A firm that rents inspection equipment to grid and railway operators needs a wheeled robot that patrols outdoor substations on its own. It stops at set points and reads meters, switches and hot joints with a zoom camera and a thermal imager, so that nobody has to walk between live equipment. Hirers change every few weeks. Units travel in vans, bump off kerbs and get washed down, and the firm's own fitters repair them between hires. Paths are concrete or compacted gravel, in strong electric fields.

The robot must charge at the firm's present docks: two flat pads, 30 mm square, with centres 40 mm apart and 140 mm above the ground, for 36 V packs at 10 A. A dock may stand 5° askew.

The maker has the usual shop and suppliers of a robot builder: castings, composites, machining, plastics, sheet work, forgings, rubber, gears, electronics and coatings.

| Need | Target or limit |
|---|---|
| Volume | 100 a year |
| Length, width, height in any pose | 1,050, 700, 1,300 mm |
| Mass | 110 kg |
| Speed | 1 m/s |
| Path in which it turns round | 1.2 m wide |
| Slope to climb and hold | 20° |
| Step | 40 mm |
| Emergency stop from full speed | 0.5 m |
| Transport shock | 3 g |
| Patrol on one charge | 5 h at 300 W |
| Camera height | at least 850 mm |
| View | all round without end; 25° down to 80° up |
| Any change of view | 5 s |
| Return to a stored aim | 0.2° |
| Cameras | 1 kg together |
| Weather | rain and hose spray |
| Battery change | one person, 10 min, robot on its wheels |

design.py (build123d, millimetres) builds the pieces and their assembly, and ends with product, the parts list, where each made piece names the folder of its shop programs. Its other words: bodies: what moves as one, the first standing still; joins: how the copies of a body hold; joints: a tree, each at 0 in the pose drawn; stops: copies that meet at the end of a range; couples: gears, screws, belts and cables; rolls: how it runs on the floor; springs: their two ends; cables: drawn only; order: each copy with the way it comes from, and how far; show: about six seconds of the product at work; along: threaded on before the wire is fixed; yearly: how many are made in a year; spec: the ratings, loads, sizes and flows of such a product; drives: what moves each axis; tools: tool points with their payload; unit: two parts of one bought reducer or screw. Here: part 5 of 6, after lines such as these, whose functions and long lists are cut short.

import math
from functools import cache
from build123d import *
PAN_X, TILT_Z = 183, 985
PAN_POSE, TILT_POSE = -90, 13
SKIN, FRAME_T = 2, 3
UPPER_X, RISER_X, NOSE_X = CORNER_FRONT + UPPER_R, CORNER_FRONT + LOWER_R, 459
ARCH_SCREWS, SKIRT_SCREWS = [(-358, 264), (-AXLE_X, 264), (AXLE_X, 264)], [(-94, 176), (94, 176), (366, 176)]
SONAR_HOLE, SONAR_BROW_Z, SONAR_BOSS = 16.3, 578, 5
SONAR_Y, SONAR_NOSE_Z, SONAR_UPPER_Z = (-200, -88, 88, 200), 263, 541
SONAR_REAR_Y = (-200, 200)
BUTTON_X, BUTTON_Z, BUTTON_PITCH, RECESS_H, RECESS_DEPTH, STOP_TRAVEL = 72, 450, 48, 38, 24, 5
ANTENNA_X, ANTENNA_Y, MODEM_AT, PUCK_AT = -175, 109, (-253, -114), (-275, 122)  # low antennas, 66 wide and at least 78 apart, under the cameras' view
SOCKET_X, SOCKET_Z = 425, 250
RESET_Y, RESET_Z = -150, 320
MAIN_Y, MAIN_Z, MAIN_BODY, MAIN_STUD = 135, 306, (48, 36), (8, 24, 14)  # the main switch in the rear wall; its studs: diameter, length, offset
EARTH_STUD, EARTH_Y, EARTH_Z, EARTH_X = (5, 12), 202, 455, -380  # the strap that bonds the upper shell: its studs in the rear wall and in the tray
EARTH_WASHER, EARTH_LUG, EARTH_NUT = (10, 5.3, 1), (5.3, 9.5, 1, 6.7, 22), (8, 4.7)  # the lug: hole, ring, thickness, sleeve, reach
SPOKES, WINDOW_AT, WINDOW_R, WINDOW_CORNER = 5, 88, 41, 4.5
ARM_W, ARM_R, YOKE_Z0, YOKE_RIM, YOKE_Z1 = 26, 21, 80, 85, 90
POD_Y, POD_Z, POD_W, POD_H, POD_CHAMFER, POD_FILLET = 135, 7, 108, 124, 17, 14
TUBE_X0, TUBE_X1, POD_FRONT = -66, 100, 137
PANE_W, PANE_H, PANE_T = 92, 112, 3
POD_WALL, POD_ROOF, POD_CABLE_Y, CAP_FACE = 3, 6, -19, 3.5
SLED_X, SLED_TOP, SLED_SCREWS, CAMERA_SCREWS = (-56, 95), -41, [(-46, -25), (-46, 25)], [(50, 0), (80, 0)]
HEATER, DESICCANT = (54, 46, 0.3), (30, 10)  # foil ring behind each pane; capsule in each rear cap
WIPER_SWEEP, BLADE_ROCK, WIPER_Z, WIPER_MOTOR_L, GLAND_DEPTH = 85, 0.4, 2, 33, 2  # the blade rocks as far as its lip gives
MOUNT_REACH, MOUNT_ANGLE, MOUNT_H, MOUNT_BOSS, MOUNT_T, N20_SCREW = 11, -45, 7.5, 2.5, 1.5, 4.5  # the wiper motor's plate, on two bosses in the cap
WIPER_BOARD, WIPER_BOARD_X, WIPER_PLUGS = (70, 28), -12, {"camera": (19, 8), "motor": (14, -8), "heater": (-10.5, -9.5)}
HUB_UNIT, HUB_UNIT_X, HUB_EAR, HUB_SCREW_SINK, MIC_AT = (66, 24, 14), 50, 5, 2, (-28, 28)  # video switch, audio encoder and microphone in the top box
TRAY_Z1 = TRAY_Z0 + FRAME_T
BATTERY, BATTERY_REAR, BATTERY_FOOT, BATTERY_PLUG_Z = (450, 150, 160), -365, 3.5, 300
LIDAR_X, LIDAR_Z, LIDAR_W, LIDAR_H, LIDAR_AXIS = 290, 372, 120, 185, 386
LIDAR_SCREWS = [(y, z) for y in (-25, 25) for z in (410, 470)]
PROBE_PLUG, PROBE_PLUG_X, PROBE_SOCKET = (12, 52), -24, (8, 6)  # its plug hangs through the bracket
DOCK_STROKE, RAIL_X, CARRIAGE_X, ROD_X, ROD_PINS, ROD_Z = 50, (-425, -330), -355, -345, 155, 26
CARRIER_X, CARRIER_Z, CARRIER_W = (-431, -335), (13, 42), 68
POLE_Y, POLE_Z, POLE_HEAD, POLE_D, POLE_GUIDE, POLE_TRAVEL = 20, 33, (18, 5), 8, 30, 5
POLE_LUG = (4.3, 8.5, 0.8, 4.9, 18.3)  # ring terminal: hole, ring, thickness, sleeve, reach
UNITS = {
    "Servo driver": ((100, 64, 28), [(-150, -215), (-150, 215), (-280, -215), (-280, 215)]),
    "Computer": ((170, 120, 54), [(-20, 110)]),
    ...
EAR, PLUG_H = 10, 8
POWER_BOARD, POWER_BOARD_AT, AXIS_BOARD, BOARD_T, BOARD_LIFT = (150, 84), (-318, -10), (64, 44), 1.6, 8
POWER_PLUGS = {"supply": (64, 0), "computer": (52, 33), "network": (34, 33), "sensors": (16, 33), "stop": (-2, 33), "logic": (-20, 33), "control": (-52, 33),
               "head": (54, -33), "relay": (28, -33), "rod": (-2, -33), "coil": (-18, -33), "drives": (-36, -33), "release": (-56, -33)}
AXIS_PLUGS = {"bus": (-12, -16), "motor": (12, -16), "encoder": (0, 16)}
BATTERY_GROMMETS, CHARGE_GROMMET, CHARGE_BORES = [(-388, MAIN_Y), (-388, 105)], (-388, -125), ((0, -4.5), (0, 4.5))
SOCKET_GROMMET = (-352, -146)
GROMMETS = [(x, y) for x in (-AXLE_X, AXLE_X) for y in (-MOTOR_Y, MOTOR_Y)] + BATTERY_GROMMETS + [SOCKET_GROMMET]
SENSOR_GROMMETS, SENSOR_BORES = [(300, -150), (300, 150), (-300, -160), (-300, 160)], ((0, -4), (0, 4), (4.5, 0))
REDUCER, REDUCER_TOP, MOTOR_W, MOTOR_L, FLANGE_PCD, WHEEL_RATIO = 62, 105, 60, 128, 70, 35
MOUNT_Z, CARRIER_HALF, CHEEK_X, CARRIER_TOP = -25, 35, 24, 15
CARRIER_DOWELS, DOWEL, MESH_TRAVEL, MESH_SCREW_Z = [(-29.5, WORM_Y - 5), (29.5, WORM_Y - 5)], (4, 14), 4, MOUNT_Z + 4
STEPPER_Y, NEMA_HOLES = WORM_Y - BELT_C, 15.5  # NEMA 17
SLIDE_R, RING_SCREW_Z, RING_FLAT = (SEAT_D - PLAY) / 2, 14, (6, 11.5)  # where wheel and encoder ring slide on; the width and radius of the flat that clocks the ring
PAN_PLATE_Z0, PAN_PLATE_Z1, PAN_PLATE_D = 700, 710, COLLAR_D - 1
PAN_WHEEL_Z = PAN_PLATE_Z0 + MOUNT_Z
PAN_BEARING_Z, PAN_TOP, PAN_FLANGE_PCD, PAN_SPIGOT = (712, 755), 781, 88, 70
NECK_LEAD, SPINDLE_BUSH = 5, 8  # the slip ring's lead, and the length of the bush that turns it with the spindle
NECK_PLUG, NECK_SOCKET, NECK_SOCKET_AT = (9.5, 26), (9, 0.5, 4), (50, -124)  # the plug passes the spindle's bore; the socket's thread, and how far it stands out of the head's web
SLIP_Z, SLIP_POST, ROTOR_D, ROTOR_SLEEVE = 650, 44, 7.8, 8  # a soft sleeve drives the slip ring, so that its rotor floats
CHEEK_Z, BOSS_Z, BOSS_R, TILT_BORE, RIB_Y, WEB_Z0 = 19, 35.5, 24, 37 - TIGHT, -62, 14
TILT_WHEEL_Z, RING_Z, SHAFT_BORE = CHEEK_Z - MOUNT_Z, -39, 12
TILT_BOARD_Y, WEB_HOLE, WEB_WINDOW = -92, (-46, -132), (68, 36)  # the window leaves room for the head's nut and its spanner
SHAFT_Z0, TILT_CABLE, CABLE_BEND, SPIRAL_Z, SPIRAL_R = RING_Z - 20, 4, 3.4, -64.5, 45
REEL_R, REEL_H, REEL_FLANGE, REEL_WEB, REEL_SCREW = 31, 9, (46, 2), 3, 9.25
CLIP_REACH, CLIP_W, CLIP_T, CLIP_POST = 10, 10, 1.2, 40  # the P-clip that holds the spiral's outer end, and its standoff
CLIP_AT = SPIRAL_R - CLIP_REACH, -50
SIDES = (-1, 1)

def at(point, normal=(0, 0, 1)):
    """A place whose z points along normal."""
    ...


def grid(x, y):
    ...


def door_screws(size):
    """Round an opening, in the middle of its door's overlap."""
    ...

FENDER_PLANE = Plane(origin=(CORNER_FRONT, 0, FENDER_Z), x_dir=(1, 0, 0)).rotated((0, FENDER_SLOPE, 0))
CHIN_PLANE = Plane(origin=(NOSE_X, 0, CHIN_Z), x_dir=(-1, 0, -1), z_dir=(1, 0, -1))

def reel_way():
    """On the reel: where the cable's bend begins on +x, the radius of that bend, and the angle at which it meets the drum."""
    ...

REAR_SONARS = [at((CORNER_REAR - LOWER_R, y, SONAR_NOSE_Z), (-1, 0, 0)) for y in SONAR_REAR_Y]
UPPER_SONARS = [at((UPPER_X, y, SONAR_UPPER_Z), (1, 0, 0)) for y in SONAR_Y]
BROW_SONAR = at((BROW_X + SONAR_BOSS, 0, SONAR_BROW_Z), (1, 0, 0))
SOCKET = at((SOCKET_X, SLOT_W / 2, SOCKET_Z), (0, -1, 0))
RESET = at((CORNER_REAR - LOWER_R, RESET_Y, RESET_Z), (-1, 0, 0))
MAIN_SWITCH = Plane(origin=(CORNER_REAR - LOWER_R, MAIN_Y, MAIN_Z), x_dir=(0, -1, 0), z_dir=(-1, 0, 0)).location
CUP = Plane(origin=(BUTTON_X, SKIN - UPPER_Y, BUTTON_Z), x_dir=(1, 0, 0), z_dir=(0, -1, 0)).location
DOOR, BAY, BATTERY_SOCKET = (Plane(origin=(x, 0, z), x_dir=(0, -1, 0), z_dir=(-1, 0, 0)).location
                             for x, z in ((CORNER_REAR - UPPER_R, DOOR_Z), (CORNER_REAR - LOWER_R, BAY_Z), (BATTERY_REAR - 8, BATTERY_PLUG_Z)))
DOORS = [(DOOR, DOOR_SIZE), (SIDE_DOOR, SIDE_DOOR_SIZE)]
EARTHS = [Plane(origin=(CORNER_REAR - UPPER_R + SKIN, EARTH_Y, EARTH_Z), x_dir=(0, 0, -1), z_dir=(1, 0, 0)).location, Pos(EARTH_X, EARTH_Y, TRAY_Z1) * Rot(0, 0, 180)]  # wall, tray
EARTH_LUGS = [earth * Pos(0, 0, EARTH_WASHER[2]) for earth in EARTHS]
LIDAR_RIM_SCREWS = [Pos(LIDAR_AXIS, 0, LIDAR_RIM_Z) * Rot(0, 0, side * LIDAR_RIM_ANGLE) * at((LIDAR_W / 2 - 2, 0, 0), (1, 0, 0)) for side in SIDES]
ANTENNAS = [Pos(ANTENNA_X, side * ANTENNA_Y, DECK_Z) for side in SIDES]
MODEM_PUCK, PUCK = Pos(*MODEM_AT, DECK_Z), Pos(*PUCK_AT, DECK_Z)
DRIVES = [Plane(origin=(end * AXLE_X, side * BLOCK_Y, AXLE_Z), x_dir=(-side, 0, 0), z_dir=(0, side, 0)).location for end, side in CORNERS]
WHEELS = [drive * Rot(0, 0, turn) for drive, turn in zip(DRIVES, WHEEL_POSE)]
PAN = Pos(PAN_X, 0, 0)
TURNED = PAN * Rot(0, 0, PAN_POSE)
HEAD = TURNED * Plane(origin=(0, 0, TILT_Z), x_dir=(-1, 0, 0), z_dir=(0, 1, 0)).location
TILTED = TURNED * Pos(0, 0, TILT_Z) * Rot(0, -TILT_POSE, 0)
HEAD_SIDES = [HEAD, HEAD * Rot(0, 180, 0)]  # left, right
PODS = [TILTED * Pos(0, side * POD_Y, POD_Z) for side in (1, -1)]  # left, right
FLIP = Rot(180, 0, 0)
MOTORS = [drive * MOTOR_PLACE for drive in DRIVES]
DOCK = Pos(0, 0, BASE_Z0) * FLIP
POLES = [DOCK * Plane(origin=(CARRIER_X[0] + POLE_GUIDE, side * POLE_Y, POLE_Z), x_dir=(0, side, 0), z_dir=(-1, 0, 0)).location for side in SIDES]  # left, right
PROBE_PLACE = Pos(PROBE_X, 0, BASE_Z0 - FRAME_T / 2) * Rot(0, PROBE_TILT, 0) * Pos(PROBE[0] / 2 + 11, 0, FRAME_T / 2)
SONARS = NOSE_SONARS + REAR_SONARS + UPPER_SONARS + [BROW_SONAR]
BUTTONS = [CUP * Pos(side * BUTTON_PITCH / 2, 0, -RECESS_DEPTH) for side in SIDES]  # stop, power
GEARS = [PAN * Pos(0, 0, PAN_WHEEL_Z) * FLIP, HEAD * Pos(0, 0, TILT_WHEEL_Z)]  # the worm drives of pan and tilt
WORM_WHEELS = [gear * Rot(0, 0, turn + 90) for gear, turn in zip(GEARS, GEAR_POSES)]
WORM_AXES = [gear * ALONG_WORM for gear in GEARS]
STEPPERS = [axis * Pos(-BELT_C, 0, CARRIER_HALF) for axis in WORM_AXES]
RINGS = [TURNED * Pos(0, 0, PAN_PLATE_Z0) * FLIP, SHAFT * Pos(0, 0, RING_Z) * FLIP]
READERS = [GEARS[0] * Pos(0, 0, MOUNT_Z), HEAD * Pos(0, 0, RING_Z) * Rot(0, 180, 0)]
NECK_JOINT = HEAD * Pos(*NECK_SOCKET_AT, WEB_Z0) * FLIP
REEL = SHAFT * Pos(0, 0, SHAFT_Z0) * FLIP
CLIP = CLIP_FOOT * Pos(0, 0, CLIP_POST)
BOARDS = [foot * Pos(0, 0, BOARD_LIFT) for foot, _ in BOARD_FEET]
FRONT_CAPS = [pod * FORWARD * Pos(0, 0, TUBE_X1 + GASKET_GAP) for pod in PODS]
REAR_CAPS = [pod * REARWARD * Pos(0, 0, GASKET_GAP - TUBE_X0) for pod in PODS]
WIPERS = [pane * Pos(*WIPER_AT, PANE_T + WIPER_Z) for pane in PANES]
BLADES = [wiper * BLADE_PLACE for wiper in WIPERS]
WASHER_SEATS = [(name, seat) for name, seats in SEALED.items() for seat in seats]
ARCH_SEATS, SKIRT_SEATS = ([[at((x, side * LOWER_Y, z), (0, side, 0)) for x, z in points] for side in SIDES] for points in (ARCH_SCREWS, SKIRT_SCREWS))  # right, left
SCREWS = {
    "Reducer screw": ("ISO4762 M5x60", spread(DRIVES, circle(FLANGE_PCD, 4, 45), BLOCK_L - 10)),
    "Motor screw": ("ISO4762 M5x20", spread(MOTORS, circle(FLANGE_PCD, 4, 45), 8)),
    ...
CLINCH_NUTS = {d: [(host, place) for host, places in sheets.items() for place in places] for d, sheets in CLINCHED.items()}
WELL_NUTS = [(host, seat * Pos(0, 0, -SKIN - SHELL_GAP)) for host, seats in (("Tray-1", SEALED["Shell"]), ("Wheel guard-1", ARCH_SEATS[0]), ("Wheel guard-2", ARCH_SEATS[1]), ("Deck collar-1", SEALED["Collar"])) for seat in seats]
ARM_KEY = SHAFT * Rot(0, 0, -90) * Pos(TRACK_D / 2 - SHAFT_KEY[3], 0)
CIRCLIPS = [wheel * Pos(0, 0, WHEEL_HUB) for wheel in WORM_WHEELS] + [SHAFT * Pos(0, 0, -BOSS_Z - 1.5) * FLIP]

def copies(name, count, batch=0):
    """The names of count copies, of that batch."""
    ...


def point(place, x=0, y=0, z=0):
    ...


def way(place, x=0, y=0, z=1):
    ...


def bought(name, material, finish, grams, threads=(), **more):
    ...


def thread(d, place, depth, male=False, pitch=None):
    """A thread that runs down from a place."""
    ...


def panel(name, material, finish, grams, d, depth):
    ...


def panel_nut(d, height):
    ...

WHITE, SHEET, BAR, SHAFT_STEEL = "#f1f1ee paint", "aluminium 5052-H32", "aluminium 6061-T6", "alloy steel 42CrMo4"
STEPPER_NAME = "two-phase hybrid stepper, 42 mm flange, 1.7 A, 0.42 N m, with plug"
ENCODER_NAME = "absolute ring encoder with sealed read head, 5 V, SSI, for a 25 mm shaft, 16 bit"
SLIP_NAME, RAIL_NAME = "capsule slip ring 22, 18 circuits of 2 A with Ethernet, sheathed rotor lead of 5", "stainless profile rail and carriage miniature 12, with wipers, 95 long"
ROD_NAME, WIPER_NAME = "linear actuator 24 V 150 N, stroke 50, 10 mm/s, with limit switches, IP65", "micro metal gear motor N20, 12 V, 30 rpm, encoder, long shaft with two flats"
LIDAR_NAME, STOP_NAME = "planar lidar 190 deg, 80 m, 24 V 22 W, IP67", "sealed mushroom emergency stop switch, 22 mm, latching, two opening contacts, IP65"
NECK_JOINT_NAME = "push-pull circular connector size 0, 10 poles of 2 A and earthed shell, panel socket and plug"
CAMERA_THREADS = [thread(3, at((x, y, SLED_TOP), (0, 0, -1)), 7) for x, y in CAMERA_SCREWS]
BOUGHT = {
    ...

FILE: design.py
    "Lidar window": bought(LIDAR_NAME, "PC", "black plastic", 250, [thread(3, place, 7) for place in LIDAR_RIM_SCREWS]),
    "Ground sensor": bought("optical distance sensor 24 V 1 W, IP67", "zinc", "#9a978c paint", 180, [thread(4, at((0, side * 18, 0), (0, 0, -1)), 9) for side in SIDES] + [thread(PROBE_SOCKET[0], Pos(PROBE_PLUG_X, 0) * FLIP, PROBE_SOCKET[1] + 1, False, 1)]),
    "Sensor plug": bought("moulded circular plug M8, straight, 4 poles, IP67", "TPU", "#3f7a4a plastic", 9, [thread(PROBE_SOCKET[0], Pos(), PROBE_SOCKET[1], True, 1)]),
    "Ultrasonic sensor": panel("ultrasonic sensor M16, 24 V 0.3 W, IP67", "PBT-GF30", "white plastic", 12, 16, 20),
    "Charging socket": panel("circular connector M12, T-coded, 4 poles of 12 A for 1.5 mm2, panel socket with screw cap, IP67", "brass C360", "black plastic", 20, 16, 12),  # drawn with its cap on
    "Reset button": panel("push button 16 mm, 1 NO, IP67", "stainless steel 304", "#2b5cb0 plastic", 12, 16, 24),
    "Neck socket": bought(NECK_JOINT_NAME, "brass C360", "nickel", 6, [thread(NECK_SOCKET[0], Pos(0, 0, NECK_SOCKET[2]), NECK_SOCKET[2] + CHEEK_Z - WEB_Z0, True, NECK_SOCKET[1])]),
    "Neck socket nut": bought("panel nut M9x0.5", "brass C360", "nickel", 0.6, [thread(NECK_SOCKET[0], Pos(0, 0, 2), 2, False, NECK_SOCKET[1])]),
    "Neck plug": bought(NECK_JOINT_NAME, "brass C360", "nickel", 10),
    "Stop button": panel(STOP_NAME, "PA6", "black plastic", 42, 22, 47),
    "Stop button head": bought(STOP_NAME, "PA6", "#b3202a plastic", 9),
    "Power button": panel("latching push button 22 mm, 1 NO, IP65", "PA6", "#a9524c plastic", 30, 22, 36),
    "Antenna": panel("low antenna 5.8 GHz, screw mount", "ASA", "#dde3e3 plastic", 120, 16, 14),
    "Modem antenna": panel("low antenna 433 MHz, screw mount", "ASA", "#dde3e3 plastic", 120, 16, 14),
    "Satellite antenna": panel("satellite positioning antenna, screw mount", "ASA", "#dde3e3 plastic", 120, 16, 14),
    **{name: panel_nut(16, 4) for name in ("Sensor nut", "Socket nut", "Antenna nut")},
    "Button nut": panel_nut(22, 6),
    "Slip ring stator": bought(SLIP_NAME, "PBT-GF30", "black plastic", 22),
    "Slip ring rotor": bought(SLIP_NAME, "PBT-GF30", "black plastic", 8),
    "Worm pulley": bought("timing pulley GT2, 40 teeth, 6 mm belt, bore 8", BAR, "aluminium", 15, [thread(4, at((9, 0, 3.5), (1, 0, 0)), 5)]),
    "Motor pulley": bought("timing pulley GT2, 20 teeth, 6 mm belt, bore 5", BAR, "aluminium", 5, [thread(4, at((7.5, 0, 3.5), (1, 0, 0)), 5)]),
    "Belt": bought("timing belt round-tooth 2 mm, 6 wide, endless, 140 long, 70 teeth", "rubber", "black rubber", 1.1, flexible=True),
    "Stepper": bought(STEPPER_NAME, "electrical steel M400-50A", "black paint", 270, [thread(3, Pos(x, y), 4.5) for x, y in grid(NEMA_HOLES, NEMA_HOLES)]),
    "Stepper shaft": bought(STEPPER_NAME, "stainless steel 303", "ground steel", 10),
    "Encoder ring": bought(ENCODER_NAME, "mild steel S235", "blackened steel", 254, [thread(4, at((19.5, 0, RING_SCREW_Z), (1, 0, 0)), 7)]),
    "Encoder reader": bought(ENCODER_NAME, "zinc", "zinc", 32),
    "Microphone": bought("electret microphone 9.7 x 6.7, with membrane", BAR, "aluminium", 1),
    "Thermal camera": bought("thermal imager 640 x 480, 24 deg lens, 12 V 4 W, with alarm output", BAR, "dark grey paint", 320, CAMERA_THREADS),
    "Zoom camera": bought("zoom camera 1920 x 1080, 30x, 12 V 6 W, with alarm output", BAR, "dark grey paint", 340, CAMERA_THREADS),
    "Germanium window": bought("germanium window 50 x 2, hard coated", "glass", "#15181f plastic", 21),
    "Window": bought("toughened window glass 92 x 112 x 3, coated, cut and drilled to size", "glass", "#10141c plastic", 72),
    "Wiper motor": bought(WIPER_NAME, "mild steel S235", "zinc steel", 11, [thread(1.6, Pos(side * N20_SCREW, 0), 2) for side in SIDES]),
    "Wiper shaft": bought(WIPER_NAME, "stainless steel 303", "steel", 1.5),
    "Wiper blade": bought("wiper rubber 3 mm, cut to 52", "rubber EPDM", "black rubber", 0.3),
    "Window heater": bought("self-adhesive self-limiting foil heater ring 54 x 46, 12 V 3 W, 45 C", "PET", "#b5651d plastic", 0.5),
    "Desiccant": bought("self-adhesive silica gel capsule 30 x 10", "PS", "white plastic", 5),
}


def members(batch, **counts):
    """Copies by piece, with _ for a blank: so many of each, of that batch."""
    return [copy for name, count in counts.items() for copy in copies(name.replace("_", " "), count, batch)]


NUTS = [(f"Clinch nut M{d}-{k + 1}", host, place) for d, nuts in CLINCH_NUTS.items() for k, (host, place) in enumerate(nuts)]
NUTS += [(f"Well nut-{k + 1}", host, place) for k, (host, place) in enumerate(WELL_NUTS)]
WHEEL_NAMES = ["front right wheel", "front left wheel", "rear right wheel", "rear left wheel"]
GEAR_NAMES, POD_NAMES = ["pan", "tilt"], ["left", "right"]
BODIES = {
    "chassis": ["Base plate-1"],
    **{name: members(k, Axle=1, Axle_circlip=1, Axle_bearing_inner=2, Reducer_key=1, Reducer_output=1, Hub_key=1, Hub=1, Hub_cap=1, Axle_screw=1, Rim=1, Tyre=1, Wheel_screw=SPOKES) for k, name in enumerate(WHEEL_NAMES)},
    **{f"{name} rotor": members(k, Wheel_motor_rotor=1, Reducer_input=1) for k, name in enumerate(WHEEL_NAMES)},
    "charging slide": members(0, Dock_carriage=1, Dock_carrier=1, Pole_spring=2, Carriage_screw=4, Rod_screw=1, Push_rod=1),
    **{f"{name} pole": members(k, Dock_pole=1, Pole_washer=1, Pole_terminal=1, Pole_screw=1) for k, name in enumerate(POD_NAMES)},
    "stop button": ["Stop button head-1"],
    "pan": members(0, Pan_spindle=1, Pan_bearing_inner=2, Spindle_circlip=1, Worm_wheel=1, Shaft_key=1, Wheel_circlip=1, Encoder_ring=1, Ring_screw=1, Slip_ring_rotor=1, Rotor_sleeve=1, Neck=1, Neck_screw=4, Neck_set_screw=1,
                   Head_washer=1, Head_nut=1, Spindle_bush=1, Neck_socket=1, Neck_socket_nut=1, Neck_plug=1, Vent=1, Clip_standoff=1, Cable_clip=1, Clip_screw=1,
                   Head_housing=1, Cover_gasket=2, Side_cover=2, Cover_screw=12, Hatch_gasket=2, Hatch=2, Hatch_screw=8, Tilt_seal=2, Tilt_bearing_outer=2, Tilt_carrier_screw=2)
    + members(1, Worm_carrier=1, Carrier_dowel=2, Mesh_screw=1, Motor_plate=1, Plate_screw=4, Worm_bearing_outer=2, Stepper=1, Stepper_screw=4, Belt=1, Encoder_reader=1, Reader_screw=2, Axis_board=1) + members(2, Shaft_key=1, Board_standoff=4, Board_screw=4),

    "tilt": members(0, Tilt_shaft=1, Tilt_bearing_inner=2, Tilt_arm=1, Arm_key=1, Arm_seal=2, Arm_set_screw=1, Cable_reel=1, Reel_screw=2, Yoke=1, Yoke_screw=2, Box_gasket=1, Top_cover=1, Box_screw=4, Lid_screw=8, Video_switch=1, Audio_encoder=1, Switch_screw=4, Microphone=1, Left_tube=1, Right_tube=1, Cable_bush=2, Pod_screw=8,
                    Left_hood=1, Right_hood=1, Hood_spacer=8, Hood_screw=8, Pod_gasket=4, Front_cap=2, Rear_cap=2, Cap_insert=8, Tie_rod=8, Tie_washer=8, Tie_nut=8, Desiccant=2, Camera_sled=2, Sled_screw=4, Camera_screw=4, Thermal_camera=1, Zoom_camera=1,
                    Thermal_bezel=1, Lens_ring=1, Germanium_window=1, Window=1, Window_heater=2, Pane_washer=2, Pane_screw=2, Wiper_seal=2, Wiper_mount=2, Mount_screw=4, Wiper_motor=2, Wiper_motor_screw=4, Wiper_board=2)
    + members(1, Worm_wheel=1, Shaft_key=1, Wheel_circlip=1, Encoder_ring=1, Ring_screw=1) + members(2, Wheel_circlip=1) + members(3, Board_standoff=4, Board_screw=4)
    + [nut for nut, host, _ in NUTS if host in copies("Camera sled", 2)],
    **{f"{name} worm": members(k, Worm=1, Worm_shim=1, Worm_bearing_inner=2, Worm_pulley=1, Worm_pulley_screw=1) for k, name in enumerate(GEAR_NAMES)},
    **{f"{name} motor": members(k, Stepper_shaft=1, Motor_pulley=1, Motor_pulley_screw=1) for k, name in enumerate(GEAR_NAMES)},
    **{f"{name} wiper": members(k, Wiper_shaft=1, Wiper_dog=1, Dog_screw=1, Wiper_hub=1, Wiper_set_screw=1, Wiper_arm=1, Leaf_screw=2) for k, name in enumerate(POD_NAMES)},
    **{f"{name} blade": members(k, Blade_holder=1, Blade_pin=1, Wiper_blade=1) for k, name in enumerate(POD_NAMES)},
}


def hinge(name, on, place, axis=None, **more):
    return {"name": name, "type": "hinge", "on": on, "moves": name, "at": point(place), "axis": axis or way(place), **more}


JOINTS = [
    *[hinge(name, "chassis", drive, [0, 1, 0]) for name, drive in zip(WHEEL_NAMES, DRIVES)],
    *[hinge(f"{name} rotor", "chassis", motor) for name, motor in zip(WHEEL_NAMES, MOTORS)],
    hinge("pan", "chassis", PAN * Pos(0, 0, PAN_TOP)),
    hinge("tilt", "pan", HEAD * FLIP, range=[-30 - TILT_POSE, 90 - TILT_POSE]),
    *[hinge(f"{name} worm", on, axis) for name, on, axis in zip(GEAR_NAMES, ("chassis", "pan"), WORM_AXES)],
    *[hinge(f"{name} motor", on, stepper) for name, on, stepper in zip(GEAR_NAMES, ("chassis", "pan"), STEPPERS)],
    *[hinge(f"{name} wiper", "tilt", wiper, range=[0, WIPER_SWEEP]) for name, wiper in zip(POD_NAMES, WIPERS)],
    *[hinge(f"{name} blade", f"{name} wiper", blade * Plane.XZ.location, range=[-BLADE_ROCK, BLADE_ROCK], holds_by="load") for name, blade in zip(POD_NAMES, BLADES)],
    {"name": "charging slide", "type": "slide", "on": "chassis", "moves": "charging slide", "at": point(DOCK, CARRIAGE_X, 0, CARRIER_Z[0]), "axis": [-1, 0, 0], "range": [0, DOCK_STROKE]},
    *[{"name": f"{name} pole", "type": "slide", "on": "charging slide", "moves": f"{name} pole", "at": point(pole), "axis": way(pole, z=-1), "range": [0, POLE_TRAVEL]} for name, pole in zip(POD_NAMES, POLES)],
    {"name": "stop button", "type": "slide", "on": "chassis", "moves": "stop button", "at": point(BUTTONS[0]), "axis": way(BUTTONS[0], z=-1), "range": [0, STOP_TRAVEL], "holds_by": ["Stop button-1", "Stop button head-1"]},
]
# The screwed metal faces of neck, arm, yoke and tubes are closed with liquid gasket, which is no join here
JOINS = [
    *[["Lower wall-1", other, "weld"] for other in ("Fender-1", "Chin-1", "Chin-2", "Riser-1")],  # TIG, dressed flush before painting
    ["Riser-1", "Fender-1", "weld"], ["Upper wall-1", "Deck-1", "weld"], ["Deck collar-1", "Deck-1", "weld"], ["Drum-1", "Pedestal cap-1", "weld"],
    ["Button cup-1", "Upper wall-1", "glue"], ["Microphone-1", "Yoke-1", "glue"], ["Seam trim-1", "Lower wall-1", "glue"], ["Pedestal gasket-1", "Deck-1", "glue"],
    ["Window-1", "Front cap-2", "glue"], ["Thermal bezel-1", "Front cap-1", "glue"], ["Lens ring-1", "Thermal bezel-1", "glue"], ["Germanium window-1", "Lens ring-1", "glue"],
    ["Window heater-1", "Lens ring-1", "glue"], ["Window heater-2", "Window-1", "glue"], *[[pad, "Base plate-1", "glue"] for pad in copies("Skirt pad", 2 * len(SKIRT_SCREWS))],
    *[[f"{a}-{k}", f"{b}-{k}", how] for k in (1, 2) for a, b, how in (("Wiper blade", "Blade holder", "glue"), ("Blade pin", "Blade holder", "press"), ("Desiccant", "Rear cap", "glue"))],
    *[[copy, f"Front cap-{k + 1}", "press"] for k in range(2) for copy in members(k, Cap_insert=4)],  # set in hot
    *[[copy, host, "press"] for k, host in enumerate(("Pan plate-1", "Head housing-1")) for copy in members(k, Carrier_dowel=2)],
    ["Rotor sleeve-1", "Pan spindle-1", "press"], ["Slip ring rotor-1", "Rotor sleeve-1", "press"],
    *[[f"Tyre-{k + 1}", f"Rim-{k + 1}", "press"] for k in range(4)],
    *[[copy, f"Bearing block-{k + 1}", "press"] for k in range(4) for copy in members(k, Block_dowel=2, Axle_seal=1)],
    *[[copy, f"Axle-{k + 1}", "press"] for k in range(4) for copy in members(k, Axle_bearing_inner=2)],
    *[[copy, f"Worm-{k + 1}", "press"] for k in range(2) for copy in members(k, Worm_bearing_inner=2)],
    *[[copy, "Pan spindle-1", "press"] for copy in members(0, Pan_bearing_inner=2)],
    *[[copy, "Head housing-1", "press"] for copy in members(0, Tilt_seal=2, Tilt_bearing_outer=2)],
    *[[copy, "Tilt arm-1", "press"] for copy in copies("Arm seal", 2)], ["Spindle bush-1", "Pan spindle-1", "press"],
    ["Earth stud-1", "Upper wall-1", "press"], ["Earth stud-2", "Tray-1", "press"],
    *[[nut, host, "press"] for nut, host, _ in NUTS],  # the sheet flows into a clinch nut's undercut, and a well nut swells behind it
    *[[strip, "Upper wall-1", "glue"] for strip in copies("Lidar strip", 2)], ["Brow strip-1", "Lidar-1", "glue"], ["Deck strip-1", "Deck-1", "glue"], ["Tray seal-1", "Tray-1", "glue"],
    ["Neck seal-1", "Pedestal cap-1", "press"], ["Pan seal-1", "Pan housing-1", "press"], ["Cable bush-1", "Left tube-1", "press"], ["Cable bush-2", "Right tube-1", "press"],
    *[[f"Axle circlip-{n}", f"Axle-{n}", "snap"] for n in range(1, 5)], *[[copy, "Tray-1", "snap"] for copy in members(0, Grommet=len(GROMMETS), Sensor_grommet=len(SENSOR_GROMMETS), Charge_grommet=1)],
    ["Bore circlip-1", "Pan housing-1", "snap"], ["Spindle circlip-1", "Pan spindle-1", "snap"], ["Wheel circlip-1", "Pan spindle-1", "snap"], *[[f"Wheel circlip-{n}", "Tilt shaft-1", "snap"] for n in (2, 3)],
]


# Order of assembly
def put(names, place=Pos(), direction=(0, 0, 1), travel=60):
    return {"put": [names] if isinstance(names, str) else names, "from": way(place, *direction), "travel": travel}


def first(name):
    return {"put": [name]}


def group(name, *steps):
    return {"group": name, "steps": list(steps)}


def drive_in(name, count=0, batch=0):
    """Steps for a batch of screws, one for each direction."""
    standard, places = SCREWS[name]
    count, steps = count or len(places), {}
    for copy, place in zip(copies(name, count, batch), places[batch * count:]):
        steps.setdefault(tuple(way(place)), put([], place, travel=float(standard.split("x")[1]) + 3))["put"].append(copy)
    return list(steps.values())


def clinch(sheet_name):
    """Steps for the nuts of a sheet, one for each direction."""
    steps = {}
    for nut, host, place in NUTS:
        if host == sheet_name:
            steps.setdefault(tuple(way(place)), put([], place, travel=5))["put"].append(nut)
    return list(steps.values())


def drive_in_sealed(name):
    """Steps for the washers of a set of screws, one for each direction, and then for the screws."""
    steps = {}
    for copy, (owner, seat) in zip(copies("Sealing washer", len(WASHER_SEATS)), WASHER_SEATS):
        if owner == name:
            steps.setdefault(tuple(way(seat)), put([], seat, travel=12))["put"].append(copy)
    return [*steps.values(), *drive_in(f"{name} screw")]


def rings(name, k):
    return [f"{name} bearing outer-{k}", f"{name} bearing inner-{k}"]


def nutted(part, nut, place):
    return [put(part, place, travel=50), put(nut, place, (0, 0, -1), 22)]


BELOW, X, Y = (0, 0, -1), (1, 0, 0), (0, 1, 0)


def drive_unit(k):
    """The axle is pressed into the outboard bearing, whose inner ring stands on a tube in the open bore; the inboard one is then pressed on by its inner ring, with the axle's end on the anvil."""
    n, drive, wheel = k + 1, DRIVES[k], WHEELS[k]
    return group(f"drive {n}", first(f"Bearing block-{n}"), put(copies("Block dowel", 2, k), drive, Y, 15),
                 put(rings("Axle", 2 * n), drive, BELOW), put(f"Axle seal-{n}", drive, travel=12), put(f"Axle-{n}", drive, travel=100),
                 put(f"Axle sleeve-{n}", drive, BELOW, 80), put(rings("Axle", 2 * n - 1), drive, BELOW), put(f"Axle circlip-{n}", drive, BELOW, 45), put([f"Reducer key-{n}", f"Hub key-{n}"], wheel, X, 10),
                 put(members(k, Reducer_case=1, Reducer_output=1, Reducer_input=1), drive, BELOW, 45), *drive_in("Reducer screw", 4, k),
                 put(members(k, Wheel_motor_stator=1, Wheel_motor_rotor=1), travel=40), *drive_in("Motor screw", 4, k),
                 put(f"Hub-{n}", drive, travel=50), put(f"Hub cap-{n}", drive, travel=10), *drive_in("Axle screw", 1, k))


def worm_drive(k):
    n, axis = k + 1, WORM_AXES[k]
    return group(f"worm drive {n}", first(f"Worm carrier-{n}"), put(rings("Worm", 2 * n - 1), axis, travel=75), put(f"Worm-{n}", axis, travel=75), put(f"Worm shim-{n}", axis, travel=35),
                 put(rings("Worm", 2 * n), axis, travel=35), put(f"Motor plate-{n}", axis, travel=30), *drive_in("Plate screw", 4, k), put(members(k, Stepper=1, Stepper_shaft=1), axis, BELOW, 30), *drive_in("Stepper screw", 4, k),
                 put(members(k, Worm_pulley=1, Motor_pulley=1), axis, travel=20), *drive_in("Worm pulley screw", 1, k), *drive_in("Motor pulley screw", 1, k), *drive_in("Mesh screw", 1, k),
                 {"put": [f"Belt-{n}"], "in_place": "wound"})  # the endless belt is looped on with the motor slid in


def worm_set(k):
    """The wheel goes on first; the drive is lowered on its dowels beside it, and slid into mesh."""
    n, gear, wheel = k + 1, GEARS[k], WORM_WHEELS[k]
    return [put(f"Shaft key-{n}", wheel, X, 8), put(f"Worm wheel-{n}", wheel, travel=35), put(f"Wheel circlip-{n}", wheel, travel=12),
            {"put": [f"@worm drive {n}"], "path": [way(gear, 0, -MESH_TRAVEL, 0), way(gear, 0, 0, 60)]}, *drive_in(f"{GEAR_NAMES[k].title()} carrier screw")]


def encoder(k):
    return [put(f"Encoder ring-{k + 1}", RINGS[k], travel=55), *drive_in("Ring screw", 1, k), put(f"Encoder reader-{k + 1}", READERS[k], travel=40), *drive_in("Reader screw", 2, k)]


def board(name, batch, count=4):
    place = SCREWS["Board screw"][1][batch * count]
    return [put(copies("Board standoff", count, batch), place, travel=10), put(name, place), *drive_in("Board screw", count, batch)]


def pod(k, tube_name, camera_name, pane_name, lens=()):
    """The face is built with pane and wiper, and comes off whole when the nuts in the rear cap are undone."""
    n, front, rear, wiper = k + 1, FRONT_CAPS[k], REAR_CAPS[k], WIPERS[k]
    return [group(f"sled {n}", first(f"Camera sled-{n}"), *clinch(f"Camera sled-{n}"), put(camera_name, PODS[k], travel=10), *drive_in("Camera screw", 2, k), *board(f"Wiper board-{n}", 6 + k, 2)),
            group(f"pane {n}", first(pane_name), *[put(name, front, travel=10) for name in lens], put(f"Window heater-{n}", front, BELOW, 5)),
            group(f"wiper drive {n}", first(f"Wiper mount-{n}"), put(members(k, Wiper_motor=1, Wiper_shaft=1), front, BELOW, 30), *drive_in("Wiper motor screw", 2, k), put(f"Wiper dog-{n}", front, travel=25), *drive_in("Dog screw", 1, k)),
            group(f"blade {n}", first(f"Blade holder-{n}"), put(f"Wiper blade-{n}", wiper, BELOW, 10)),
            group(f"wiper {n}", first(f"Wiper hub-{n}"), put(f"Wiper arm-{n}", wiper, travel=10), *drive_in("Leaf screw", 2, k), put(f"@blade {n}", wiper, BELOW, 10), put(f"Blade pin-{n}", wiper, Y, 12)),
            group(f"face {n}", first(f"Front cap-{n}"), put(copies("Cap insert", 4, k), front, BELOW, 6), put(f"@pane {n}", front, travel=15), put(f"Pane washer-{n}", front, travel=5), *drive_in("Pane screw", 1, k),
                  put(f"Wiper seal-{n}", front, BELOW, 40), put(f"@wiper drive {n}", front, BELOW, 50), *drive_in("Mount screw", 2, k), put(f"@wiper {n}", front, travel=12), *drive_in("Wiper set screw", 1, k)),
            group(f"back {n}", first(f"Rear cap-{n}"), put(f"Desiccant-{n}", rear, BELOW, 45)),
            group(f"pod {n}", first(tube_name), put(f"Cable bush-{n}", PODS[k], travel=10), put(f"@sled {n}", front, travel=160), *drive_in("Sled screw", 2, k), put(f"Pod gasket-{n}", front, travel=35), put(f"@face {n}", front, travel=35),
                  *drive_in("Tie rod", 4, k), put(f"Pod gasket-{n + 2}", rear, travel=20), put(f"@back {n}", rear, travel=20), put(copies("Tie washer", 4, k), rear, travel=40), put(copies("Tie nut", 4, k), rear, travel=40))]


def side_cover(k):
    n, side = k + 1, HEAD_SIDES[k]
    return [put(f"Cover gasket-{n}", side, travel=25), put(f"Side cover-{n}", side, travel=25), *drive_in("Cover screw", 6, k), put(f"Hatch gasket-{n}", side, travel=8), put(f"Hatch-{n}", side, travel=5), *drive_in("Hatch screw", 4, k)]


def earth(k, *way_in):
    return [{"put": [f"Earth {name}-{k + 1}"], "path": [way(EARTHS[k], z=15), *way_in]} for name in ("washer", "lug", "nut")]


def over_spindle(name, lift):
    """In through the head's open right side, and down on the spindle."""
    return {"put": [name], "path": [[0, 0, lift], way(HEAD, z=-70)]}


ORDER = [
    *[drive_unit(k) for k in range(4)],
    *[group(f"wheel {n}", first(f"Rim-{n}"), put(f"Tyre-{n}", DRIVES[n - 1], BELOW, 65)) for n in range(1, 5)],
    *[group(name.lower(), first(name), *clinch(name)) for name in ("Fender-1", "Wheel guard-1", "Wheel guard-2", "Slip ring bracket-1")],
    group("lower shell", first("Lower wall-1"), *clinch("Lower wall-1"), put("@fender-1", FENDER_PLANE.location, travel=40), put(copies("Chin", 2), CHIN_PLANE.location, travel=20), put("Riser-1", travel=45),
          *[step for k in range(6) for step in nutted(f"Ultrasonic sensor-{k + 1}", f"Sensor nut-{k + 1}", SONARS[k])], put("Charging socket-1", SOCKET, travel=15), put("Socket nut-1", SOCKET, BELOW, 12),
          *nutted("Reset button-1", "Socket nut-2", RESET), put("Main switch-1", MAIN_SWITCH, BELOW, 30), put("Button nut-3", MAIN_SWITCH, travel=25), put("Nose cap-1"), *drive_in("Nose screw")),
    group("tray", first("Tray-1"), *clinch("Tray-1"), put("Earth stud-2", EARTHS[1], BELOW, 15), put(members(0, Grommet=len(GROMMETS), Sensor_grommet=len(SENSOR_GROMMETS), Charge_grommet=1), travel=10),
          put("Tray seal-1", direction=BELOW, travel=12), put(copies("Riser lug", 2), direction=BELOW, travel=10), *drive_in("Lug screw"),
          put([copy for name, (_, spots) in UNITS.items() for copy in copies(name, len(spots))], travel=120), *drive_in("Unit screw"), *board("Power board-1", 0), *earth(1)),
    group("upper shell", first("Upper wall-1"), *clinch("Upper wall-1"), put("Earth stud-1", EARTHS[0], BELOW, 15), put(copies("Lidar strip", 2), direction=(-1, 0, 0), travel=10), put("Deck-1", travel=30), put("Deck collar-1", travel=10), *clinch("Deck collar-1"), put("Button cup-1", CUP, BELOW, 10), put(["Stop button-1", "Stop button head-1", "Power button-1"], CUP, travel=80), put(copies("Button nut", 2), CUP, BELOW, 50),
          *[step for k in range(6, 10) for step in nutted(f"Ultrasonic sensor-{k + 1}", f"Sensor nut-{k + 1}", SONARS[k])],
          put(members(0, Antenna=2, Modem_antenna=1, Satellite_antenna=1), travel=20), put(copies("Antenna nut", 4), direction=BELOW, travel=15)),
    group("brow", first("Brow-1"), *nutted("Ultrasonic sensor-11", "Sensor nut-11", BROW_SONAR)),
    group("probe", first("Probe bracket-1"), put("Ground sensor-1", PROBE_PLACE, travel=10), *drive_in("Probe screw"), put("Sensor plug-1", PROBE_PLACE, BELOW, 15)),
    worm_drive(0), worm_drive(1),
    group("dock head", first("Dock carrier-1"), put(copies("Pole spring", 2), POLES[0], travel=20), put(copies("Dock pole", 2), POLES[0], travel=40),
          put(copies("Pole washer", 2), POLES[0], BELOW, 5), put(copies("Pole terminal", 2), POLES[0], BELOW, 5), *drive_in("Pole screw")),
    group("slip ring", {"put": ["Slip ring stator-1", "Slip ring rotor-1"]}, put("Rotor sleeve-1", travel=10)),  # its lead and plug go up the spindle first
    group("pan unit", first("Pan housing-1"), put(rings("Pan", 1), travel=75), put("Pan sleeve-1", travel=60), put(rings("Pan", 2), travel=30), put("Bore circlip-1", travel=20), put("Pan seal-1", travel=12),
          put("Pan spindle-1", travel=135), put("Spindle circlip-1", direction=BELOW, travel=65), put("Shaft key-3", TURNED, X, 8), put("Pan plate-1", direction=BELOW, travel=65), *drive_in("Pan housing screw"),
          put(copies("Carrier dowel", 2), direction=BELOW, travel=10), *encoder(0), *worm_set(0), put(copies("Slip ring standoff", 2), direction=BELOW, travel=10), put("@slip ring bracket-1", direction=BELOW, travel=10),
          *drive_in("Slip bracket screw"), put("@slip ring", direction=BELOW, travel=20), *drive_in("Slip ring screw"), *board("Axis board-1", 1), put(copies("Pedestal standoff", 4), travel=10)),
    group("pedestal", first("Drum-1"), put("Pedestal cap-1", travel=10), put("Neck seal-1", direction=BELOW, travel=175)),
    *pod(0, "Left tube-1", "Thermal camera-1", "Thermal bezel-1", ["Lens ring-1", "Germanium window-1"]), *pod(1, "Right tube-1", "Zoom camera-1", "Window-1"),
    group("tilt shaft", first("Tilt shaft-1"), put("Arm key-1", ARM_KEY, X, 8)),
    group("yoke", first("Yoke-1"), put(["Video switch-1", "Audio encoder-1", "Microphone-1"], TILTED, travel=15), *drive_in("Switch screw")),
    group("head", first("Head housing-1"), put("Vent-1", direction=BELOW, travel=10), put("Neck-1", direction=BELOW, travel=45), *drive_in("Neck screw"), put(copies("Carrier dowel", 2, 1), HEAD, travel=35),
          put("Neck socket-1", NECK_JOINT, BELOW, 40), put("Neck socket nut-1", NECK_JOINT), put("Tilt arm-1", travel=100), put("@tilt shaft", HEAD, BELOW, 115), *drive_in("Arm set screw"),
          *[step for k, side in enumerate(HEAD_SIDES) for step in (put(f"Arm seal-{k + 1}", side), put(f"Tilt seal-{k + 1}", side, travel=55), put(rings("Tilt", k + 1), side, travel=40))],
          put("Wheel circlip-3", CIRCLIPS[2], travel=25), *worm_set(1), *encoder(1), *board("Axis board-2", 2), put("Cable reel-1", REEL, travel=10), *drive_in("Reel screw"),
          put("Clip standoff-1", CLIP, travel=30), put("Cable clip-1", CLIP, travel=10), *drive_in("Clip screw"), put("@yoke", TILTED, travel=15), *drive_in("Yoke screw"), *side_cover(0)),
    first("Base plate-1"), *[put(f"@drive {n}", direction=BELOW, travel=200) for n in range(1, 5)], *drive_in("Block screw"), *[put(f"@wheel guard-{n}", travel=30) for n in (1, 2)], *drive_in("Guard screw"),
    put(copies("Battery runner", 2), travel=10), *drive_in("Runner screw"), put(copies("Battery keeper", 2), travel=15), put(copies("Frame post", 8), travel=10), *drive_in("Post screw"),
    put(["Dock rail-1", "Dock carriage-1"], DOCK, travel=10), *drive_in("Rail screw", 2), {**drive_in("Rail screw", 2, 1)[0], "aside": {"Dock carriage-1": [-DOCK_STROKE, 0, 0]}}, put("@dock head", DOCK, travel=10), *drive_in("Carriage screw"),
    put("Anchor spacer-1", DOCK, travel=10), put(["Push rod case-1", "Push rod-1"], DOCK, travel=20), *drive_in("Rod screw"), *drive_in("Anchor screw"),
    *[step for k in range(4) for step in (put(f"@wheel {k + 1}", DRIVES[k], travel=70), *drive_in("Wheel screw", SPOKES, k))],
    *[put(copies("Skirt pad", len(seats), k), seats[0], travel=5) for k, seats in enumerate(SKIRT_SEATS)],
    put("@lower shell", travel=240), *drive_in("Skirt screw"), *drive_in("Arch screw"), put("@probe", direction=BELOW), *drive_in("Bracket screw"), put("Seam trim-1", travel=20),
    put("@tray", travel=50), *drive_in("Tray screw"), *drive_in("Riser screw"), *drive_in("Tower stud"), put(copies("Tower post", 4), travel=20),
    put("@upper shell", travel=350), *drive_in_sealed("Shell"), *earth(0, [0, -EARTH_Y / 2, 0], [-60, 0, 0]),
    # The lidar slides in from the front, and is screwed and plugged through the side door: only the brow comes off to change it
    put(["Lidar-1", "Lidar window-1"], direction=X, travel=180), {"put": copies("Lidar screw", len(LIDAR_SCREWS)), "path": [[-90, 0, 0], [0, 0, 70], [0, 360, 0]]}, *drive_in("Lidar rim screw"),
    put("Deck strip-1", direction=X, travel=30), put("Brow strip-1", direction=X, travel=110), put("@brow", direction=X, travel=110), *drive_in("Brow screw"),
    put("Pedestal gasket-1", travel=80), put("@pan unit", travel=90), *drive_in("Tower screw"), put("@pedestal", travel=190), *drive_in_sealed("Pedestal"), *drive_in_sealed("Drum"), *drive_in_sealed("Collar"),
    # The head goes on with its right side open; the slip ring's lead comes up through floor, washer and nut, and is plugged in last
    put("@head", travel=70), *drive_in("Neck set screw"), over_spindle("Head washer-1", 18), over_spindle("Head nut-1", 15), over_spindle("Spindle bush-1", 10), put("Neck plug-1", NECK_JOINT), *side_cover(1),
    put("@pod 1", TILTED, Y), put("@pod 2", TILTED, (0, -1, 0)), *drive_in("Pod screw"), put("Box gasket-1", TILTED, travel=30), put("Top cover-1", TILTED, travel=30), *drive_in("Lid screw"),
    *[{"put": copies("Box screw", 2, k), "path": [way(TILTED, 0, 0, -16), way(TILTED, end * 70, 0, 0)]} for k, end in enumerate(SIDES)],
    put(copies("Hood spacer", 8), TILTED, travel=10), put(["Left hood-1", "Right hood-1"], TILTED, travel=110), *drive_in("Hood screw"),
    put("Battery-1", BAY, travel=560), *drive_in("Battery screw"), put("Battery plug-1", BAY, travel=90), put("Battery door-1", BAY, travel=10), *drive_in("Battery door screw"),
    *[step for k, (name, (place, size)) in enumerate(zip(("Door", "Side door"), DOORS))
      for step in (put(f"{name} gasket-1", place, travel=10), put(copies("Door spacer", len(door_screws(size)), k), place, travel=10), put(f"{name}-1", place, travel=10))], *drive_in("Door screw"),
]


# Cables
def cable(d, finish, points, body="chassis", change=None):
    """A cable along a polyline with bends of CABLE_BEND diameters; change: (corner, body) where it passes to another body."""
    points, radius = [Vector(*p) for p in points], CABLE_BEND * d
    ways = [(b - a).normalized() for a, b in zip(points, points[1:])]
    stop = lambda on, place, direction: [on, [round(v, 2) for v in place], [round(v, 4) for v in direction]]
    through = [stop(body, points[0], ways[0])]
    for k, (corner, before, after) in enumerate(zip(points[1:], ways, ways[1:]), 1):
        body = change[1] if change and k == change[0] else body
        half = math.radians(before.get_angle(after)) / 2
        lead, outward = radius * math.tan(half), (before - after).normalized()
        for place, direction in ((corner - before * lead, before), (corner - outward * radius * (1 / math.cos(half) - 1), (before + after).normalized()), (corner + after * lead, after)):
            if (place - Vector(*through[-1][1])).length > 0.5:
                through.append(stop(body, place, direction))
    return {"d": d, "finish": finish, "through": through + [stop(body, points[-1], ways[-1])]}


def plug(name, along=0, copy=0):
    (_, _, height), spots = UNITS[name]
    return spots[copy][0] + along, spots[copy][1], TRAY_Z1 + height + PLUG_H


def power_plug(name):
    return point(BOARDS[0], *POWER_PLUGS[name], BOARD_T)


def axis_plug(k, name, lift=0):
    return point(BOARDS[k], *AXIS_PLUGS[name], BOARD_T + lift)


def wiper_plug(name, z=SLED_TOP + BOARD_LIFT + BOARD_T):
    return WIPER_BOARD_X + WIPER_PLUGS[name][0], WIPER_PLUGS[name][1], z


def over(start, level, end, *via):
    """Upright from start to a level, across it, and upright to end."""
    return [start, *[(p[0], p[1], level) for p in (start, *via, end)], end]


def link(d, finish, *way_over):
    return cable(d, finish, over(*way_over))


def within(place, *points):
    return [point(place, *p) for p in points]


def bore(grommet, k, z, bores=SENSOR_BORES):
    """A place on the upright through one bore of a grommet."""
    return grommet[0] + bores[k][0], grommet[1] + bores[k][1], z


POWER, RETURN, SIGNAL, DATA = "red plastic", "black plastic", "grey plastic", "blue plastic"
SLIP_FOOT, SOCKET_BACK, PLUG_TAIL = SLIP_Z - SKIN - 28, CHEEK_Z + 8, WEB_Z0 - NECK_SOCKET[2] - NECK_PLUG[1]
POLE_LEAD = point(POLES[0], POLE_LUG[4], 0, -3)
MAIN_IN = BATTERY_GROMMETS[0][0], MAIN_Y - MAIN_STUD[0] / 2, MAIN_Z - MAIN_STUD[2]
MAIN_OUT = *BATTERY_GROMMETS[0], MAIN_Z + MAIN_STUD[2] + MAIN_STUD[0] / 2
RETURN_BEND = *BATTERY_GROMMETS[1], BATTERY_PLUG_Z + 8


def from_battery(place):
    return place[0], 20, place[2]


def nose_sonar(k, level):
    y, side = SONAR_Y[k], math.copysign(1, SONAR_Y[k])
    upright = bore(SENSOR_GROMMETS[k // 2], k % 2, SONAR_NOSE_Z)
    return [(NOSE_X - 20, y, SONAR_NOSE_Z), (400, y, SONAR_NOSE_Z), (385, *upright[1:]), *over(upright, level, plug("Computer", 40 + 4 * k), (225, side * 80), (80, side * 80))]


def rear_sonar(k, level):
    upright = bore(SENSOR_GROMMETS[2 + k], 0, SONAR_NOSE_Z)
    return [point(REAR_SONARS[k], z=-20), (-400, SONAR_REAR_Y[k], SONAR_NOSE_Z), (-385, *upright[1:]), *over(upright, level, plug("Computer", -38 - 4 * k))]


def pole_lead(k, turn_x, z, level):
    """Out from the pole and forward, round a loop that rolls with the slide, and up through a window of the base plate."""
    (x, y, pole_z), side, upright = POLE_LEAD, (1, -1)[k], bore(CHARGE_GROMMET, 1 - k, z, CHARGE_BORES)
    return [(x, side * y, pole_z), (x, side * 58, pole_z), (-350, side * 58, pole_z), (turn_x, side * 58, z), (turn_x, -90, z), (-355, -90, z), *over(upright, level, plug("Charge inlet", 6 * k - 12))]


def from_socket(side, x, y):
    """In the head's coordinates: out of the back of the neck's socket, and round to the web's window."""
    pin = NECK_SOCKET_AT[0], NECK_SOCKET_AT[1] + side * 2.2
    return [(*pin, SOCKET_BACK), (*pin, SOCKET_BACK + 15), (x, y, SOCKET_BACK + 15)]


def tilt_cable():
    """From the socket to the clip, inward round the spiral, through reel, shaft and arm to the video switch."""
    (start, bend, angle), inner, clip_z = reel_way(), REEL_R + TILT_CABLE / 2, -CHEEK_Z - CLIP_POST - CLIP_T - TILT_CABLE / 2
    fixed = cable(TILT_CABLE, DATA, within(HEAD, *from_socket(1, 22, -130), (22, -130, -30), (SPIRAL_R, -85, clip_z), (SPIRAL_R, CLIP_AT[1] + CLIP_W, clip_z)), "pan")
    turning = cable(TILT_CABLE, DATA, [point(REEL, start + 0.6, 0, SHAFT_Z0 - SPIRAL_Z), point(HEAD, z=SPIRAL_Z), *within(TILTED, (0, 0, 0), (0, 0, 128), (HUB_UNIT_X, 0, 128), (HUB_UNIT_X, 0, YOKE_Z1 + 22))], "tilt")
    sweep, steps, spiral = 720 - TILT_POSE - angle, 14, []
    for k in range(steps + 1):
        place = HEAD * Rot(0, 0, sweep * k / steps)
        spiral.append(["pan" if k < steps / 2 else "tilt", point(place, SPIRAL_R + (inner - SPIRAL_R) * k / steps, 0, SPIRAL_Z), way(place, 0, 1, 0)])
    groove = REEL * Pos(start, bend, SHAFT_Z0 - SPIRAL_Z) * Rot(0, 0, (angle - 90) / 2)
    return {**fixed, "through": [*fixed["through"], *spiral, ["tilt", point(groove, bend), way(groove, 0, -1, 0)], *turning["through"]]}


def to_camera(k, axis_z):
    side, y = (1, -1)[k], POD_Y + POD_CABLE_Y
    return within(TILTED, (HUB_UNIT_X, side * 14, YOKE_Z1 + 22), (HUB_UNIT_X, side * 14, 127), (0, side * 44, 127), (0, side * 44, YOKE_Z1 - 3), (0, side * y, YOKE_Z1 - 3), (0, side * y, POD_Z + axis_z), (34, side * y, POD_Z + axis_z))


def to_heater(pod_place, axis_z):
    x, y, _ = wiper_plug("heater")
    return within(pod_place, wiper_plug("heater"), (x, y, axis_z), (x, 30, axis_z), (105, 30, axis_z), (120, 25.5, axis_z), (POD_FRONT - PANE_T - HEATER[2], 25.5, axis_z))


# Rail 36 V, battery, 80 A fuse: main switch, contactor and bus block (10 mm2), then 25 A to each servo driver (2.5 mm2).
# The precharge unit fills the drivers through 10 ohm (3.8 A), and only then closes the contactor.
# Two 15 A ways of the bus block hang on the main switch directly: one feeds the converter, which the power button enables, and one takes the charge (2.5 mm2).
# The charge is 10 A: from the poles on 2.5 mm2 fused at 15 A, or from the socket on a cable of 4 x 1.5 mm2 fused at 12 A, which loses 0.3 V and 1.2 W/m.
# Rail 24 V, converter, 10 A: the power board fuses it for computer, network, sensors, stop circuit, the drivers' logic, brakes, head (3 A) and push rod.
# Rail 12 V, video switch, 2.5 A: cameras, audio encoder, wiper boards and window heaters. Rail 5 V, on each axis and wiper board: its logic and encoder.
# The stop button's two channels hold the safety relay. Its two instant contacts cut the head (pan, tilt, wipers), the push rod and the drivers' enable, and tell the computer;
# the drivers then stop at 1.6 m/s2, within 0.7 s. Its delayed contact opens after 1 s, and cuts the contactor's coil and the brakes' 24 V.
# Only the reset button closes the relay again, and only if the contactor's mirror contact shows it open.
# The brake relay's coil runs through a contact in each driver, closed only while it holds its motor, so one driver's fault or time-out sets all four brakes.
# The computer keeps LIFT pulsing at 50 Hz. If it hangs, high or low, the power board's watchdog takes the drivers' enable after 0.1 s, and drops the brakes after 1 s.
# All lines between computer and power board are 24 V and sourcing; the board divides them down for its 5 V logic and the push rod's bridge.
# The brakes give 23 N m a wheel: they hold 20 degrees (11.5 N m), and stay under the 28 N m that would tip the robot there.
# 24 V on the socket's two spare poles lifts the brakes of a dead robot, so that it can be pushed.
# Each wheel motor has one hybrid cable to its driver for phases (17 A peak), brake and encoder; one chain of cables brings the drivers logic and brake supply, enable, the loop through their contacts and the computer's CAN.
# Each stepper (set to 1.2 A) and absolute encoder goes to its axis board. The head's 24 V and the computer's RS485 branch at the slip ring's foot to the pan board,
# and pass the ring and the neck's plug to the tilt board; 24 V and Ethernet go on in one cable to the video switch.
# The ring's rotor lead has no slack: it runs straight up the spindle, and is plugged in by hand inside the head. Two poles of 2 A carry each side of the 24 V.
# The cameras' cable is a high-flex one. Its spiral is 450 long: over the tilt's 120 degrees its mean radius goes from 36 to 44, and nothing twists.
# At the video switch it ends in a crimp plug of 10 x 5 x 7, which passes the reel and the corner in the shaft, so it is changed without cutting.
# Each camera's alarm output starts its wiper board, which first runs the wiper back to its stop and then counts the motor's encoder.
# Poles and socket each have their own diode and fuse in the charge inlet, so neither is live from the battery or from the other.
# The battery reports charge, current and temperature over CAN. The microphone goes to the audio encoder, and that to the video switch.
# Lidar and radio (fed by PoE) go to the network switch; satellite receiver, modem, ultrasonic sensors, ground sensor and inertial unit to the computer's ports.
# Bonding: a 6 mm2 strap joins the upper shell, which carries the antennas, to the tray, on studs whose seats are masked from the paint.
# The seats of the door, riser, post and pedestal screws are masked too, and the head is earthed through the slip ring and its plug's shell.
# A cable is drawn as one sheath for all its cores, without its plugs, ties and the loops that let drives and covers come off
CABLES = [
    cable(8, POWER, [from_battery(MAIN_IN), MAIN_IN]),
    link(8, POWER, MAIN_OUT, 480, plug("Contactor", -21)),
    cable(8, RETURN, [from_battery(RETURN_BEND), *over(RETURN_BEND, 454, plug("Bus block", -30))]),
    cable(3, SIGNAL, [(-398, 20, BATTERY_PLUG_Z), (-398, 164, BATTERY_PLUG_Z), *over(bore(SENSOR_GROMMETS[3], 1, BATTERY_PLUG_Z), 462, plug("Computer", -76))]),
    link(7, POWER, plug("Contactor", 20), 476, plug("Bus block", -21)),
    link(5, POWER, plug("Contactor", -10), 470, plug("Bus block", -13), (-240, 100)),
    link(5, POWER, plug("Precharge unit", -12), 470, plug("Contactor", 9)),
    link(6, POWER, plug("Charge inlet", 18), 486, plug("Bus block", -6)),
    *[link(6, POWER, plug("Bus block", along), level, plug("Servo driver", -30, k)) for k, (along, level) in enumerate(((22, 462), (30, 448), (1, 484), (8, 486)))],
    *[link(8, "#d9731a plastic", plug("Servo driver", 34, k), level, point(MOTORS[k], z=MOTOR_L + PLUG_H)) for k, level in enumerate((452, 452, 452, 452))],
    link(6, POWER, plug("Bus block", 15), 450, plug("Converter", 10)),
    link(5, POWER, plug("Converter", -30), 446, power_plug("supply")),
    link(4, POWER, power_plug("computer"), 510, plug("Computer", -20)),
    link(4, POWER, power_plug("network"), 456, plug("Network switch", -28), (-220, -15), (70, 70)),
    link(4, POWER, power_plug("stop"), 480, plug("Safety relay", -18)),
    link(5, POWER, power_plug("relay"), 486, plug("Safety relay", -8)),
    link(3, POWER, power_plug("coil"), 446, plug("Precharge unit", 8)),
    link(3, POWER, power_plug("logic"), 436, plug("Servo driver", -20, 2)),
    link(5, POWER, power_plug("drives"), 476, plug("Servo driver", 10, 2)),
    link(3, POWER, plug("Charge inlet", -20), 438, power_plug("release")),
    link(4, SIGNAL, plug("Computer", -30), 510, power_plug("control")),
    link(4, SIGNAL, plug("Computer", -70), 464, plug("Servo driver", 10, 3)),
    *[link(6, SIGNAL, plug("Servo driver", along, a), level, plug("Servo driver", along, b)) for a, b, along, level in ((3, 2, 0, 494), (3, 1, -10, 496), (1, 0, 20, 500))],

    link(3, SIGNAL, plug("Safety relay", 2), 478, plug("Contactor", 0), (-240, 25)),
    cable(4, SIGNAL, [point(BUTTONS[0], z=-47), *over(point(BUTTONS[0], z=-80), 516, plug("Safety relay", 22))]),
    cable(3, SIGNAL, [point(RESET, z=-24), (-380, RESET_Y, RESET_Z), (-350, -160, RESET_Z), *over(bore(SENSOR_GROMMETS[2], 2, RESET_Z), 478, plug("Safety relay", 12))]),
    cable(3, SIGNAL, [point(BUTTONS[1], z=-36), *over(point(BUTTONS[1], z=-80), 472, plug("Converter", 30))]),
    link(3, SIGNAL, plug("Inertial unit"), 462, plug("Computer", 20)),
    link(5, DATA, plug("Computer", 70), 468, plug("Network switch", -16)),
    link(5, DATA, plug("Network switch", -4), 444, plug("Radio", 10)),
    *[link(4, RETURN, plug("Radio", -10 - 12 * k), level, point(place, z=-14), via) for k, (place, level, via) in enumerate(zip(ANTENNAS, (540, 524), ((-200, 190), (ANTENNA_X, 190))))],
    *[link(3, RETURN, plug(name, -15), level, point(place, z=-14), *via) for name, place, level, via in (("Modem", MODEM_PUCK, 548, [(-180, 170)]), ("Satellite receiver", PUCK, 430, []))],
    *[link(3, SIGNAL, plug(name, 15), level, plug("Computer", along), *via) for name, along, level, via in (("Modem", -8, 484, [(-28, 170)]), ("Satellite receiver", -14, 462, []))],
    cable(5, DATA, [*over(plug("Network switch", 20), 520, (215, 12, 520))[:-1], (LIDAR_X, 12, 520)]),
    cable(4, POWER, [*over(power_plug("sensors"), 532, (215, -12, 532), (150, -90))[:-1], (LIDAR_X, -12, 532)]),
    *[cable(3, SIGNAL, nose_sonar(k, level)) for k, level in enumerate((470, 466, 470, 466))],
    *[cable(3, SIGNAL, rear_sonar(k, level)) for k, level in enumerate((506, 468))],
    *[cable(3, SIGNAL, [point(UPPER_SONARS[k], z=-20), (280, y, SONAR_UPPER_Z), (200, 100 * math.copysign(1, y) + y / 10, 556 + 4 * k), *([(60, -100, 556 + 4 * k)] if y < 0 else []), (*plug("Computer", 12 - 4 * k)[:2], 556 + 4 * k), plug("Computer", 12 - 4 * k)]) for k, y in enumerate(SONAR_Y)],
    cable(3, SIGNAL, [point(BROW_SONAR, z=-20), (230, 0, SONAR_BROW_Z), (170, 90, SONAR_BROW_Z), (*plug("Computer", -4)[:2], SONAR_BROW_Z), plug("Computer", -4)]),
    cable(3, "#3f7a4a plastic", [*within(PROBE_PLACE, (PROBE_PLUG_X, 0, -PROBE_PLUG[1]), (PROBE_PLUG_X, 0, -PROBE_PLUG[1] - 18)), (355, 0, 97), (325, 0, 125), (325, 0, 230),
                                 *over(bore(SENSOR_GROMMETS[0], 2, 230), 462, plug("Computer", 60), (70, -100))]),
    cable(8, POWER, [point(SOCKET, z=-12), *[(x, y, SOCKET_Z) for x, y in ((SOCKET_X, 76), (170, 68), (170, SOCKET_GROMMET[1]))], *over((*SOCKET_GROMMET, SOCKET_Z), 466, plug("Charge inlet", 6))]),
    cable(5, "#7fae3a plastic", [point(EARTH_LUGS[0], EARTH_LUG[4], 0, 3), (point(EARTH_LUGS[0], z=3)[0], EARTH_Y, point(EARTH_LUGS[1], z=3)[2]), point(EARTH_LUGS[1], EARTH_LUG[4], 0, 3)]),
    *[cable(4, finish, pole_lead(k, *way_round), f"{POD_NAMES[k]} pole", (3, "chassis")) for k, (finish, way_round) in enumerate(((POWER, (-290, 163, 440)), (RETURN, (-305, 150, 446))))],
    cable(3, SIGNAL, [*within(DOCK, (ROD_X + ROD_PINS - 8, 22, ROD_Z + 4), (-140, 22, ROD_Z + 4), (-140, 90, ROD_Z + 4)), (-140, -90, 232), (-170, -156, 232), *over(bore(SENSOR_GROMMETS[2], 1, 232), 430, power_plug("rod"))]),
    link(4, POWER, power_plug("head"), 430, (PAN_X - 3, -4, SLIP_FOOT), (150, -100)),
    link(3, SIGNAL, plug("Computer", 76), 462, (PAN_X + 4, -4, SLIP_FOOT), (210, 60)),
    link(4, DATA, plug("Network switch", 8), 436, (PAN_X + 3, 4, SLIP_FOOT)),
    cable(4, SIGNAL, [*over((PAN_X - 4, 4, SLIP_FOOT), 600, (PAN_X - 55, -68, 750)), (*axis_plug(1, "bus")[:2], 750), axis_plug(1, "bus")]),
    cable(4, RETURN, [axis_plug(1, "motor"), (*axis_plug(1, "motor")[:2], 750), *within(PAN, (52, -68, 750), (52, -68, 606), (25, 20, 606), (-25, -STEPPER_Y, 606), (-25, -STEPPER_Y, PAN_WHEEL_Z), (CARRIER_HALF - 40, -STEPPER_Y, PAN_WHEEL_Z))]),
    cable(3, SIGNAL, [axis_plug(1, "encoder"), (*axis_plug(1, "encoder")[:2], 742), *within(PAN, (-48, -68, 742), (-48, -68, 664), (0, -48, 664), (0, -48, PAN_PLATE_Z0 - 10))]),
    cable(NECK_LEAD, RETURN, [(PAN_X, 0, SLIP_Z + 10), *within(HEAD, (0, NECK_SOCKET_AT[1], 0), (8, NECK_SOCKET_AT[1], -44), (*NECK_SOCKET_AT, -44), (*NECK_SOCKET_AT, PLUG_TAIL))], "pan"),
    cable(4, POWER, [*within(HEAD, *from_socket(-1, 18, -140), (18, -140, -22)), axis_plug(2, "bus", 26.4), axis_plug(2, "bus")], "pan"),
    tilt_cable(),
    cable(4, RETURN, [axis_plug(2, "motor"), axis_plug(2, "motor", 26), *within(HEAD, (*WEB_HOLE, -21.6), (*WEB_HOLE, TILT_WHEEL_Z), (WEB_HOLE[0], STEPPER_Y, TILT_WHEEL_Z), (CARRIER_HALF - 40, STEPPER_Y, TILT_WHEEL_Z))], "pan"),
    cable(3, SIGNAL, [axis_plug(2, "encoder"), axis_plug(2, "encoder", 48.4), *within(HEAD, (-42, -40, -44), (-42, 40, -44), (-17.5, 40, -44))], "pan"),
